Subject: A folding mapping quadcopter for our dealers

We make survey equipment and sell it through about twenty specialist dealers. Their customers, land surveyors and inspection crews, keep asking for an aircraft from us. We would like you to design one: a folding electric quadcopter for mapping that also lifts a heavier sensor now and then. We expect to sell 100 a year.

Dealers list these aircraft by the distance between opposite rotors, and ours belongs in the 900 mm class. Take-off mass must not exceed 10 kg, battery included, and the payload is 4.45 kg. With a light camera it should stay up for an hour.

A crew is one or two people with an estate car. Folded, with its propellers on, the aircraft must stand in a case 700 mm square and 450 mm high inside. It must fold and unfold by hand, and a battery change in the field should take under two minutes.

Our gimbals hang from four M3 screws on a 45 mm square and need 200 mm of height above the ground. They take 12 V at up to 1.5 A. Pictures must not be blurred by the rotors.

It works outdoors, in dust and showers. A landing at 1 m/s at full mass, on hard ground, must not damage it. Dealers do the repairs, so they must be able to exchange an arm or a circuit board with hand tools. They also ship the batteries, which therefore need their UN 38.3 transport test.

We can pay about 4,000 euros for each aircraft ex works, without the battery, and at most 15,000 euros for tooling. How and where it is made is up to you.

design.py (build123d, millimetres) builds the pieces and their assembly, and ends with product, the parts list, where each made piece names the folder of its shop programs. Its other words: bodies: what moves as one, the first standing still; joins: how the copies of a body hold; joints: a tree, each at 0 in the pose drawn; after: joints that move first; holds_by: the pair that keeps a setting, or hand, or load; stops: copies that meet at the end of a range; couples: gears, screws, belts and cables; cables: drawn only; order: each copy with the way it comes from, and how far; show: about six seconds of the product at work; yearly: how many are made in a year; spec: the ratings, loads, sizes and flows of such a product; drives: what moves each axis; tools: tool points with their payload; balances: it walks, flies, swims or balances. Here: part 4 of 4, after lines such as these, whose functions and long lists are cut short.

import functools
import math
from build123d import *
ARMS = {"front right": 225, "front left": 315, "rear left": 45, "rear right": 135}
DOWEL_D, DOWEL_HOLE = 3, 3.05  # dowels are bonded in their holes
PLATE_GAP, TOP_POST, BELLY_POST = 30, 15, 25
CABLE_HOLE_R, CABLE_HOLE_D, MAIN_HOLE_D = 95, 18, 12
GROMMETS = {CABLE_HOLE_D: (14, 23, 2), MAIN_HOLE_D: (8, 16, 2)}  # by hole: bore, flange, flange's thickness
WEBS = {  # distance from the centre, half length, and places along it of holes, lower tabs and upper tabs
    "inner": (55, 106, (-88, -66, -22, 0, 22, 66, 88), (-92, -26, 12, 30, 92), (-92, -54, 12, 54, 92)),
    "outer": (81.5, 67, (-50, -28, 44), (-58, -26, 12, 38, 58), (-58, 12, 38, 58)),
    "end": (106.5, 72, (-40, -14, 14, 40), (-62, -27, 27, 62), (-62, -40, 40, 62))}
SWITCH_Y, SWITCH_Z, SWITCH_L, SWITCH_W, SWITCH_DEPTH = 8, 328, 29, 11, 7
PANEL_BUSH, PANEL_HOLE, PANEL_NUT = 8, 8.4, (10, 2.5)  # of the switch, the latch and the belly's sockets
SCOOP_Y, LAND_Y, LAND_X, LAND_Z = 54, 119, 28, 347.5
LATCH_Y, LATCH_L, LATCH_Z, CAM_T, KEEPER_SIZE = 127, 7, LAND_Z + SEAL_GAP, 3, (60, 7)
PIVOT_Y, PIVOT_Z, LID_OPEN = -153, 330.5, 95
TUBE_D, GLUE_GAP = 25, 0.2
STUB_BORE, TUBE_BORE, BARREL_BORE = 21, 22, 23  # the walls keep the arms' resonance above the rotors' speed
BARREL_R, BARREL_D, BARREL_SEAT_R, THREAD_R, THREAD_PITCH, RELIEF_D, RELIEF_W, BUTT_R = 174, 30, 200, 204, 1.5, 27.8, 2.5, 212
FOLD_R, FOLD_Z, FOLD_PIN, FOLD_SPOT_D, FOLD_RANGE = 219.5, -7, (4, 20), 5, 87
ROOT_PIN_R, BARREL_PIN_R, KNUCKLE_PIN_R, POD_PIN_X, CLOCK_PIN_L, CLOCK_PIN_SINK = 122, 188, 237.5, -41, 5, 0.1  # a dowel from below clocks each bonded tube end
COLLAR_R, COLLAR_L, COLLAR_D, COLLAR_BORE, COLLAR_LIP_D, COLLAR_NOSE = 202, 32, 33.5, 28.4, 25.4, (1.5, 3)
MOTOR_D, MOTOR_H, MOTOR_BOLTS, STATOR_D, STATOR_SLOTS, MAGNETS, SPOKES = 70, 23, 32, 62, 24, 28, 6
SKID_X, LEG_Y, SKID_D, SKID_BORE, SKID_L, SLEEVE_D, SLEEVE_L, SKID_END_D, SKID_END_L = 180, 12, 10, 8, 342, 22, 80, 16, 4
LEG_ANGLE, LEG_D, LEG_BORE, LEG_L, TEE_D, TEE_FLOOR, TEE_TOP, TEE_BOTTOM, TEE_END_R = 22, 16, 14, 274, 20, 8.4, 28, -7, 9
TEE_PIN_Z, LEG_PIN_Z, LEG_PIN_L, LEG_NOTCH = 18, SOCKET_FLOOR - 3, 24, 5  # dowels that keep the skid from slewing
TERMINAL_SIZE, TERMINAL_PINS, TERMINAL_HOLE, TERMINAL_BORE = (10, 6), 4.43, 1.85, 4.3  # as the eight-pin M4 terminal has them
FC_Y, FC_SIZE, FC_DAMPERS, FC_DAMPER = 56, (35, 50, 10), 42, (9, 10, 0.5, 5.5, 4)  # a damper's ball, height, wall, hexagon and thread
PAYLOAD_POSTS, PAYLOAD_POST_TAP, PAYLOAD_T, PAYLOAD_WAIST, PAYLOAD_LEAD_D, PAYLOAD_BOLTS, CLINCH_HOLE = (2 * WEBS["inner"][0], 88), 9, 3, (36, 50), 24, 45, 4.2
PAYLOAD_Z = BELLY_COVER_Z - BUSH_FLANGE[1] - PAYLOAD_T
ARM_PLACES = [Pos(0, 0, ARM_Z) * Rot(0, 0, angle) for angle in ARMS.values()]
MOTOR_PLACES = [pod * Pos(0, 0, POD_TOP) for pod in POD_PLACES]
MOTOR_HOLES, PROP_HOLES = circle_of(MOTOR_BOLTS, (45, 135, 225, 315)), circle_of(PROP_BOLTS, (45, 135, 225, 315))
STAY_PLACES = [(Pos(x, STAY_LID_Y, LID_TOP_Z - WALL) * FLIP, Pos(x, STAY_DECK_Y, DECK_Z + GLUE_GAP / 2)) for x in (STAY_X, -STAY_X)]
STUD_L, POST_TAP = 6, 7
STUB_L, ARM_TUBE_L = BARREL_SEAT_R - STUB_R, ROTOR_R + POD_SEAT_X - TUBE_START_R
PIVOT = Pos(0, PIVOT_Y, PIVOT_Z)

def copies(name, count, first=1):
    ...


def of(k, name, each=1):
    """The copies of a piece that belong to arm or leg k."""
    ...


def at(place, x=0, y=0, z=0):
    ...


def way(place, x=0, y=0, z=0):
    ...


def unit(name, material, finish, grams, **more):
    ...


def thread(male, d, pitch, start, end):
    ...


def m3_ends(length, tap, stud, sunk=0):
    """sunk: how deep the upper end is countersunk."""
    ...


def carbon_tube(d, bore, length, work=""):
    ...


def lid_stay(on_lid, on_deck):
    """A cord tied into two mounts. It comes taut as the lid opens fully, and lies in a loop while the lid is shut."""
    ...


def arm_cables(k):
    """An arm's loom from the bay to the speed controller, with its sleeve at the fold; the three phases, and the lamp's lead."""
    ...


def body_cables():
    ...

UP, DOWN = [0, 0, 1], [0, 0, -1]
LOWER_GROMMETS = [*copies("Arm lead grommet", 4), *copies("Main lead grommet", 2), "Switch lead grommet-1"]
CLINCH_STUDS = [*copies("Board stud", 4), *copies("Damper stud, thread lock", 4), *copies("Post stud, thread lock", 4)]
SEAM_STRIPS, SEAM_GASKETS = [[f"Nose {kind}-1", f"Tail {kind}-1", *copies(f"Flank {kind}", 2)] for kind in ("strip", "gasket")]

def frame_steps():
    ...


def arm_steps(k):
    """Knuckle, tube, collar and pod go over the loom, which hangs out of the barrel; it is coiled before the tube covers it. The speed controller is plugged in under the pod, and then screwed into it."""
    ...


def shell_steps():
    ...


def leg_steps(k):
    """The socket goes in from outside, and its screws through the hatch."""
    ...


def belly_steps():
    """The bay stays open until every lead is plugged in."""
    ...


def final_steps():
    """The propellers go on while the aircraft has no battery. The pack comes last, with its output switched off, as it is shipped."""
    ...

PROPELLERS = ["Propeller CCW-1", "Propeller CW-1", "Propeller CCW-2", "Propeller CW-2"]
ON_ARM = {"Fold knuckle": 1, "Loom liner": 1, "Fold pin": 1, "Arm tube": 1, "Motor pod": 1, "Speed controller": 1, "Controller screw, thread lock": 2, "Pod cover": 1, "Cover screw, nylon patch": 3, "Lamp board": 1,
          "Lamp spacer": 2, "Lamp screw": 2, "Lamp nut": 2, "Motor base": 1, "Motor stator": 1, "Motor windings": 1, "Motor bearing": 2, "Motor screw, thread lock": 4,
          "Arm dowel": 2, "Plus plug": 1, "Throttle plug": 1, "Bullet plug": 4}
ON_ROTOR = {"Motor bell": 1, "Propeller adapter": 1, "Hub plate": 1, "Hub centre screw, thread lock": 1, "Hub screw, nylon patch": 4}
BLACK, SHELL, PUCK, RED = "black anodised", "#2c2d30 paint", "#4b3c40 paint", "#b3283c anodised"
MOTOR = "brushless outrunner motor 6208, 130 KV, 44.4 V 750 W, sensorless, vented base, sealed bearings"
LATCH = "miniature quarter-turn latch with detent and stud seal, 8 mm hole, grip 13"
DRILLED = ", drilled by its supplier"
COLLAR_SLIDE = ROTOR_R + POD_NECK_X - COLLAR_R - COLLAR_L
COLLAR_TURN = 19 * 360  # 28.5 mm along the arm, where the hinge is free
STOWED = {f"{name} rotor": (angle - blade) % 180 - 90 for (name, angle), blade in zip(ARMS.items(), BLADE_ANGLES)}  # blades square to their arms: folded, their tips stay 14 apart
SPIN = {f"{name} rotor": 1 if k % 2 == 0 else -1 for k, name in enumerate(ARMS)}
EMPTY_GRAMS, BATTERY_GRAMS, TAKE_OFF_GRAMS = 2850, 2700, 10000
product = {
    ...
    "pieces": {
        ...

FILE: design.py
        "Arm tube": carbon_tube(TUBE_D, TUBE_BORE, ARM_TUBE_L, DRILLED),
        "Leg tube": carbon_tube(LEG_D, LEG_BORE, LEG_L, ", drilled and notched by its supplier"),
        "Skid tube": carbon_tube(SKID_D, SKID_BORE, SKID_L),
        "Motor base": unit(MOTOR, "aluminium", BLACK, 26, threads=[thread(False, 3, 0.5, [x, y, 0], [x, y, 5]) for x, y in MOTOR_HOLES]),
        "Motor stator": unit(MOTOR, "electrical steel", "blackened steel", 48),
        "Motor windings": unit(MOTOR, "copper", "copper", 36),
        "Motor bearing": unit(MOTOR, "bearing steel", "steel", 3.5),
        "Motor bell": unit(MOTOR, "aluminium and steel", BLACK, 58, threads=[thread(False, 3, 0.5, [x, y, MOTOR_H], [x, y, MOTOR_H - 5.5]) for x, y in PROP_HOLES]),
        "Propeller CCW": unit("carbon fibre propeller 22 x 6.6, anticlockwise", "carbon fibre", "#6a6b6e paint", 36),
        "Propeller CW": unit("carbon fibre propeller 22 x 6.6, clockwise", "carbon fibre", "#6a6b6e paint", 36),
        "Speed controller": unit("brushless speed controller 60 V 40 A with settable current limit, stall cut-out and a short-proof 5 V output, potted, with bullet sockets, on an aluminium base", "aluminium", "blue anodised", 22),
        "Battery": unit("semi-solid lithium-ion pouch battery 12S 44.4 V 15 Ah, 666 Wh, with handle, protection board with an on/off key, 100 A fuse and thermistor", "lithium cells", "#2a4f8f plastic", BATTERY_GRAMS),
        "Battery strap": unit("hook-and-loop battery strap 20 x 400", "fabric", "black fabric", 6, flexible=True),
        "Loom anchor": unit("flanged rubber cable bush, 7.5 bore, for an 11 mm hole", "rubber EPDM", "black rubber", 0.5),
        "Battery socket": unit("two-pole panel socket with 8 mm contacts, 110 A", "PA6", "black plastic", 16),
        "Battery plug": unit("two-pole anti-spark plug with 8 mm contacts, 110 A", "PA6", "black plastic", 15),
        "Power terminal": unit("eight-pin solder-in screw terminal M4, 85 A", "brass", "tin", 4.5, threads=[thread(False, 4, 0.7, [0, 0, TERMINAL_SIZE[1]], [0, 0, 0])]),
        "Ring lug": unit("ring terminal DIN 46234 10 mm2, M4, with shrink sleeve", "copper, tinned", "tin", 2.3),
        "Terminal washer": unit("spring lock washer M4, DIN 127 B, 4.1 x 7.6 x 0.9", "zinc steel", "zinc steel", 0.186),
        "Arm socket": unit("XT60PW board socket, 30 A, 60 A peak", "PA6", "yellow plastic", 3.5),
        "Arm plug": unit("XT60 plug, 30 A, 60 A peak", "PA6", "yellow plastic", 3.3),
        "Plus plug": unit("bullet plug 4 mm, 50 A, with shrink sleeve", "brass", "gold", 1),
        "Bullet plug": unit("bullet plug 3.5 mm, 35 A, with shrink sleeve", "brass", "gold", 0.8),
        **{name: unit(f"JST GH plug, {poles} poles, 1 A", "PA6", "white plastic", 0.1) for name, poles in (("Throttle plug", 4), ("Small plug", 4), ("Wide plug", 6))},
        "Flight controller": unit("flight controller 5 V 2.5 W with gyroscopes, accelerometers and barometer", "ABS", "orange plastic", 32),
        "GNSS module": unit("RTK GNSS receiver and compass module 5 V 0.5 W", "FR4", "green plastic", 24),
        "Data radio": unit("telemetry radio 900 MHz 5 V 1 W, with antenna socket", "ABS", "grey plastic", 14),
        "Control receiver": unit("radio control receiver 2.4 GHz 5 V 0.5 W, with antenna socket", "ABS", "black plastic", 9),
        "Antenna": unit("stubby bulkhead antenna 22 x 27, M6 x 0.75", "ABS", "#2c2d30 plastic", 8, threads=[thread(True, 6, 0.75, [0, 0, 0], [0, 0, 7])]),
        **{name: unit(f"sealed miniature round panel socket, {poles} poles, 30 V 2 A, M8 x 0.75", "brass", "nickel", 5, threads=[thread(True, PANEL_BUSH, 0.75, [0, 0, 0], [0, 0, 7])])
           for name, poles in (("Payload socket", 8), ("Service socket", 4))},
        "Arming switch": unit("sealed arming push switch, 5 V, bezel 29 x 11, M8 x 0.75 bush", "PA6", "#0e0e10 plastic", 3, threads=[thread(True, PANEL_BUSH, 0.75, [0, 0, 0], [0, 0, -SWITCH_DEPTH])]),
        "Latch housing": unit(LATCH, "aluminium", BLACK, 0.8, threads=[thread(True, PANEL_BUSH, 0.75, [0, 0, 0], [0, 0, -LATCH_L])]),
        "Latch stud": unit(LATCH, "stainless steel", "stainless steel", 1.8),
        "Latch cam": unit(LATCH, "stainless steel", "stainless steel", 1.2),
        **{name: unit("thin panel nut M8 x 0.75, 10 across flats", "brass", "nickel", 0.8, threads=[thread(False, PANEL_BUSH, 0.75, [0, 0, 0], [0, 0, PANEL_NUT[1]])]) for name in ("Latch nut", "Switch nut", "Belly nut")},
        # the studs of the posts are set with thread lock that is safe on plastics
        "Frame spacer": unit("aluminium hexagon standoff M3 x 30, female-female", "aluminium", "red anodised", 1.8, threads=m3_ends(PLATE_GAP, POST_TAP, False)),
        "Deck post": unit("aluminium hexagon standoff M3 x 15 + 6, male-female", "aluminium", "red anodised", 1, threads=m3_ends(TOP_POST, POST_TAP, True)),
        "Belly post": unit("aluminium hexagon standoff M3 x 25 + 6, male-female", "aluminium", "red anodised", 1.7, threads=m3_ends(BELLY_POST, POST_TAP, True)),
        "Payload post": unit("aluminium hexagon standoff M3 x 25, female-female", "aluminium", "red anodised", 1.5, threads=m3_ends(BELLY_POST, PAYLOAD_POST_TAP, False, 0.5)),
        # the controller rides at 29 Hz, well under the rotors' 47 to 62 Hz
        "Controller damper": unit("hollow silicone ball damper 9 x 10, two M3 inserts, 0.35 N/mm", "silicone", "blue silicone", 0.6, threads=m3_ends(FC_DAMPER[1], FC_DAMPER[4], False, 0.5)),
        # 4.45 kg sink 0.7 into the four rings, ride at 18 Hz, and rock at 7 Hz in pitch and 9 in roll; a landing at 1 m/s takes the plate to its stops.
        # A camera of 1.5 kg rides at 31 Hz; a lighter one takes the second set in the box, of the same size and 5 N/mm
        "Payload damper": unit("silicone isolator ring 20 x 14 x 14, 40 Shore A, 15 N/mm in compression", "silicone", "black silicone", 2.6),
        "Damper bush": unit("flanged silicone isolator bush 16 x 8.3 x 6, for a 12 mm hole", "silicone", "black silicone", 0.7),
        # the nuts and studs are of the hardened stainless grade, which clinches in 7075
        "Camera nut": {"bought": "CLINCH M3", "finish": "stainless steel"},
        **{name: {"bought": f"STUD M3x{length}", "finish": "stainless steel"} for name, length in (("Board stud", 12), ("Damper stud, thread lock", 6), ("Post stud, thread lock", 8))},
        **{name: unit("nylon spacer 3.2 x 6 x 4", "PA6", "white plastic", 0.1) for name in ("Board spacer", "Lamp spacer")},
        **{name: unit(f"rubber grommet for a {hole} mm hole, {hole} x {GROMMETS[hole][0]}, 1.5 mm panel", "rubber", "black rubber", grams, flexible=True)
           for name, hole, grams in (("Arm lead grommet", CABLE_HOLE_D, 1.56), ("Main lead grommet", MAIN_HOLE_D, 0.91), ("Switch lead grommet", MAIN_HOLE_D, 0.91))},
        "Flank washer": unit("rubber sealing washer 2.5 x 5 x 0.6, captive on its screw", "rubber EPDM", "black rubber", 0.02),
        "Hinge washer": unit("rubber sealing washer 3 x 6 x 0.6, captive on its screw", "rubber EPDM", "black rubber", 0.02),
        "Latch seal": unit("rubber sealing washer 8 x 11 x 0.6", "rubber EPDM", "black rubber", 0.03),
        "Switch seal": unit("rubber panel seal 29 x 11 x 0.6 for an 8 mm bush", "rubber EPDM", "black rubber", 0.2),
        "Collar O-ring": {"bought": "ORING 25x1.5"},
        "Fold pin": unit("coiled spring pin ISO 8750 4 x 20, standard duty, 9.6 kN, martensitic stainless", "stainless steel 420", "stainless steel", 1.2, flexible=True),
        "Lid pin": unit("coiled spring pin ISO 8750 3 x 20, standard duty, 5.5 kN, martensitic stainless", "stainless steel 420", "stainless steel", 0.7, flexible=True),
        **{name: {"bought": f"ISO2338 {DOWEL_D}x{length}", "finish": "stainless steel"} for name, length in (("Stub dowel", CLOCK_PIN_L), ("Arm dowel", CLOCK_PIN_L), ("Tee dowel", TEE_D), ("Leg dowel", LEG_PIN_L))},
        "Stay mount": unit("bond-on cable tie mount 19 x 19", "ABS", "black plastic", 0.9),
        **{name: {"bought": "ISO7380 M3x6", "finish": "stainless steel"} for name in (
            "Deck screw, nylon patch", "Belly screw, nylon patch", "Brace screw, thread lock", "Controller screw, thread lock", "Cover screw, nylon patch", "Motor screw, thread lock", "Rail screw, thread lock",
            "Bracket screw, nylon patch", "Leg brace screw, thread lock")},
        **{name: {"bought": "ISO7380 M4x8", "finish": "stainless steel"} for name in ("Upper root screw, thread lock", "Lower root screw, thread lock", "Terminal screw")},
        **{name: {"bought": "ISO10511 M3"} for name in ("Lamp nut", "Board nut")},
        **{name: {"bought": f"ISO7380 M3x{length}", "finish": "stainless steel"} for name, length in (
            ("Lower damper screw, thread lock", 5), ("Lid screw, nylon patch", 8), ("Socket screw, nylon patch", 8), ("Mast screw, nylon patch", 12), ("Lamp screw", 14), ("Mount screw, nylon patch", 25))},
        "Flank screw, nylon patch": {"bought": "ISO7380 M2.5x6", "finish": "stainless steel"},
        "Hub screw, nylon patch": {"bought": "ISO7380 M3x25", "finish": "blackened steel"},
        "Hub centre screw, thread lock": {"bought": "ISO4762 M3x8", "finish": "stainless steel"},
        "Leg screw, thread lock": {"bought": "ISO4762 M3x40", "finish": "zinc steel"},  # class 10.9: a landing at 1 m/s pulls two of them with 2.1 kN each
        "Clamp screw, nylon patch": {"bought": "ISO4762 M3x10", "finish": "blackened steel"},
        "Puck screw": {"bought": "TAPPING 2.2x9.5", "finish": "stainless steel"},
        "Panel nut": {"bought": "ISO4035 M6x0.75"},
    },
    "bodies": {
        "frame": ["Lower plate-1"],
        "lid": ["Lid-1", "Lid doubler-1", "Stay mount-1", "Stay mount-3", "Gooseneck-1", "Lid pin-1", "Lid guide-1", "Latch seal-1", "Latch housing-1", "Latch nut-1", *copies("Lid screw, nylon patch", 2), *copies("Hinge washer", 2, 3)],
        "latch": ["Latch stud-1", "Latch cam-1"],
        **{f"{name} arm": [c for piece, each in ON_ARM.items() for c in of(k, piece, each)] for k, name in enumerate(ARMS)},
        **{f"{name} collar": of(k, "Lock collar") + of(k, "Collar O-ring") for k, name in enumerate(ARMS)},
        **{f"{name} rotor": [PROPELLERS[k], *[c for piece, each in ON_ROTOR.items() for c in of(k, piece, each)]] for k, name in enumerate(ARMS)},
    },
    "joins": [
        *[[f"{a}-{k}", f"{b}-{k}", how] for k in range(1, 5) for a, b, how in (
            ("Stub tube", "Root socket", "glue"), ("Stub tube", "Fold barrel", "glue"), ("Arm tube", "Fold knuckle", "glue"), ("Arm tube", "Motor pod", "glue"),
            ("Fold pin", "Fold knuckle", "press"), ("Loom bung", "Root socket", "press"), ("Loom anchor", "Fold barrel", "press"), ("Loom liner", "Fold knuckle", "glue"), ("Neck seal", "Fold barrel", "glue"))],
        *[[pin, f"{seat}-{k + 1}", "glue"] for k in range(4) for pin, seat in zip(of(k, "Stub dowel", 2) + of(k, "Arm dowel", 2), ("Root socket", "Fold barrel", "Arm tube", "Motor pod"))],
        *[[web, plate, "glue"] for name in WEBS for web in copies(f"{name.title()} web", 2) for plate in ("Lower plate-1", "Upper plate-1")], ["Socket doubler-1", "Upper plate-1", "glue"],
        *[[stud, "Lower plate-1", "press"] for stud in CLINCH_STUDS],
        *[[part, "Lower shell-1", "glue"] for part in SEAM_STRIPS + SEAM_GASKETS],
        # the plugs hold by their sprung contacts
        *[[f"Arm plug-{k}", f"Arm socket-{k}", "press"] for k in range(1, 5)], ["Battery plug-1", "Battery socket-1", "press"],
        *[[plug, f"Speed controller-{k + 1}", "press"] for k in range(4) for plug in of(k, "Plus plug") + of(k, "Throttle plug") + of(k, "Bullet plug", 4)],
        *[[plug, "Flight controller-1", "press"] for plug in copies("Small plug", 8) + copies("Wide plug", 3)], ["Small plug-9", "Data radio-1", "press"], ["Small plug-10", "Control receiver-1", "press"],
        *[[nut, "Payload plate-1", "press"] for nut in copies("Camera nut", 4)], *[[bush, "Payload plate-1", "glue"] for bush in copies("Damper bush", 4)],
        *[[f"{a}-{k}", f"{b}-{k}", how] for k in (1, 2) for a, b, how in (("Leg tube", "Leg socket", "clamp"), ("Leg tube", "Skid tee", "glue"), ("Skid tube", "Skid tee", "glue"),
                                                                        ("Tee dowel", "Skid tee", "glue"), ("Leg dowel", "Leg socket", "glue"))],
        *[[f"{piece}-{n + 1}", f"Skid tube-{n // 2 + 1}", "glue"] for n in range(4) for piece in ("Sleeve collar", "Skid sleeve", "Skid cap")],
        *[[part, "Distribution board-1", "solder"] for part in copies("Arm socket", 4) + copies("Power terminal", 2)],
        *[[strap, "Battery-1", "tie"] for strap in copies("Battery strap", 2)],  # closed by hook and loop
        *[[grommet_copy, "Lower plate-1", "snap"] for grommet_copy in LOWER_GROMMETS], ["Switch lead grommet-2", "Upper plate-1", "snap"],
        ["Lid pin-1", "Gooseneck-1", "press"], ["Lid guide-1", "Lid-1", "glue"], ["Terminal barrier-1", "Distribution board-1", "glue"], ["Lid gasket-1", "Upper shell-1", "glue"], ["Latch keeper-1", "Upper shell-1", "glue"],
        ["Lid doubler-1", "Lid-1", "glue"], ["Battery tray-1", "Lower plate-1", "glue"],
        *[[mount, shell, "glue"] for mount, shell in zip(copies("Stay mount", 4), ("Lid-1", "Upper shell-1") * 2)],
        ["Mast-1", "Mast foot-1", "glue"], ["Mast-1", "Puck base-1", "glue"], ["Battery pad-1", "Battery tray-1", "glue"], ["Plug grip-1", "Battery plug-1", "glue"],
        # these three stick on double-sided foam tape
        ["Flight controller-1", "Controller plate-1", "glue"], ["Data radio-1", "Lower plate-1", "glue"], ["Control receiver-1", "Lower plate-1", "glue"],
    ],

    # the collar locks a fold for flight, while pin and butting faces carry the thrust's moment; unlocked, the pin's friction of about 1 N m holds the arm, whose weight gives 0.85
    "joints": [
        *[joint for k, (name, arm) in enumerate(zip(ARMS, ARM_PLACES)) for joint in (
            {"name": f"{name} fold", "type": "hinge", "on": "frame", "moves": f"{name} arm", "at": at(arm, FOLD_R, 0, FOLD_Z), "axis": way(arm, y=1), "range": [0, FOLD_RANGE],
             "after": {f"{name} collar.turn": COLLAR_TURN}, "holds_by": [f"Fold pin-{k + 1}", f"Fold barrel-{k + 1}"]},
            {"name": f"{name} collar", "type": "turn-slide", "on": f"{name} arm", "moves": f"{name} collar", "at": at(arm, COLLAR_R), "axis": way(arm, 1), "range": [0, COLLAR_SLIDE],
             "holds_by": [f"Collar O-ring-{k + 1}", f"Arm tube-{k + 1}"]},
            {"name": f"{name} rotor", "type": "hinge", "on": f"{name} arm", "moves": f"{name} rotor", "at": at(MOTOR_PLACES[k]), "axis": UP})],
        # the pin's friction of about 0.5 N m holds the lid wherever it is left; shut, the latch holds it
        {"name": "lid", "type": "hinge", "on": "frame", "moves": "lid", "at": at(PIVOT), "axis": [1, 0, 0], "range": [0, LID_OPEN], "after": {"latch": 90}, "holds_by": ["Lid pin-1", "Hinge bracket-1"]},
        {"name": "latch", "type": "hinge", "on": "lid", "moves": "latch", "at": [0, LATCH_Y, LAND_Z], "axis": UP, "range": [0, 90], "holds_by": ["Latch housing-1", "Latch stud-1"]},
    ],
    # a collar leaves its thread after seven turns, and the hand slides it on from there; the couple screws it all the way
    "couples": [{"follows": f"{name} collar.slide", "drive": f"{name} collar.turn", "ratio": THREAD_PITCH / 360, "between": [f"Lock collar-{k + 1}", f"Fold barrel-{k + 1}"]} for k, name in enumerate(ARMS)],
    # a folded arm stops on the 26 mm2 land under the tongue, 5 from the pin: 45 N at the pod press it with 80 MPa
    "stops": [
        *[{"joint": f"{name} fold", "at": end, "between": [f"Fold knuckle-{k + 1}", f"Fold barrel-{k + 1}"]} for k, name in enumerate(ARMS) for end in (0, FOLD_RANGE)],
        {"joint": "lid", "at": LID_OPEN, "between": ["Gooseneck-1", "Hinge bracket-1"]},
    ],
    "drives": [{"joint": f"{name} rotor", "by": [f"Motor base-{k + 1}", f"Motor bell-{k + 1}"], "rated": 0.7, "peak": 1.2, "speed": 30000} for k, name in enumerate(ARMS)],
    "tools": [{"on": "Payload plate-1", "at": [0, 0, PAYLOAD_Z], "payload_kg": (TAKE_OFF_GRAMS - EMPTY_GRAMS - BATTERY_GRAMS) / 1000}],
    "balances": True,
    # 44.4 V, 25 A hovering at 10 kg. At full throttle a 130 KV motor turns its propeller at 5150 rpm with 1.2 N m and 16 A, on a full pack with 18 A: 73 A in all.
    #   Battery (100 A fuse, output switch), anti-spark plug (110 A), 8 AWG leads, ring lugs on screw terminals (85 A), shunts on the distribution board (100 A), then four XT60 plugs (30 A),
    #   14 AWG pairs and bullet plugs to the four 40 A speed controllers in the pods, set to pass 25 A and to cut off a blocked rotor; three 16 AWG phase leads with bullet plugs from each to its motor.
    # 5 V, 2 A, of which 1 is drawn: regulator on the distribution board, fused before and behind, by six cores that also carry measured current and voltage, to the flight controller.
    #   This feeds the GNSS receiver and compass (six cores in the mast), the data radio (5 V, transmit, receive, ground) and the control receiver (three wires); each radio has a coaxial lead to its antenna.
    #   One three-core cable an arm carries throttle, speed feedback and ground. The rail stays in the hull: each lamp board (80 mA) hangs on its speed controller's own 5 V output.
    # 12 V, 2 A: second regulator on the distribution board, fused before and behind, to two poles of the payload socket in the belly.
    #   Its other six go to the flight controller: shutter trigger, exposure feedback for the geotags, gimbal transmit and receive, time pulse and ground. The service socket beside it is the controller's USB.
    # Stop: the arming switch's lead goes to the flight controller, which then drops all four throttle signals; the key on the battery switches the whole rail, and pulling the battery plug isolates it.
    # The motors have no brakes and no encoders: each speed controller reads its rotor's position from the back EMF.
    # The thick cable at each fold is the loom's braided sleeve: shrunk on the wires and anchored in the barrel, it slides in the knuckle's liner.
    #   Only 30 mm of it are ever free, too short to buckle under the few newtons of the coil's drag: unfolding pushes it back into the tube.
    # The last two cables are the lid's stays, of braided cord. The plugs in the boards' own small sockets and on the coaxial leads are left out
    "cables": [*[cable for k in range(4) for cable in arm_cables(k)], *body_cables(), *[lid_stay(*pair) for pair in STAY_PLACES]],
    "order": [*frame_steps(), *[step for k in range(4) for step in arm_steps(k)], *shell_steps(), *leg_steps(0), *leg_steps(1), *belly_steps(), *final_steps()],
    "show": [
        {"move": {f"{name} collar.turn": COLLAR_TURN for name in ARMS} | STOWED | {"latch": 90}, "seconds": 0.4},
        {"move": {f"{name} fold": FOLD_RANGE for name in ARMS} | {"lid": LID_OPEN}, "seconds": 0.9},
        {"move": {f"{name} fold": 0 for name in ARMS} | {"lid": 0}, "seconds": 0.9},
        {"move": {f"{name} collar.turn": 0 for name in ARMS} | {"latch": 0}, "seconds": 0.4},
        {"light": True, "seconds": 0.2},
        {"move": {joint: 1800 * hand for joint, hand in SPIN.items()}, "seconds": 3.5, "steady": True},
    ],
    # grams, watts and run_hours are the budget's, the last two with a light payload. The estimate is 6.3 kg before wiring, and 650 W with a light camera, which leaves no reserve after an hour
    # rpm is that of hovering at take-off mass
    "spec": {"grams": EMPTY_GRAMS + BATTERY_GRAMS, "volts": 44.4, "watts": 600, "run_hours": 1, "use": "outdoor", "rpm": 3700,
             "loads": [{"joint": "front right fold", "newton_metres": 22}, {"on": "Payload plate-1", "newtons": 45, "way": DOWN, "at": [0, 0, PAYLOAD_Z]}]},
}
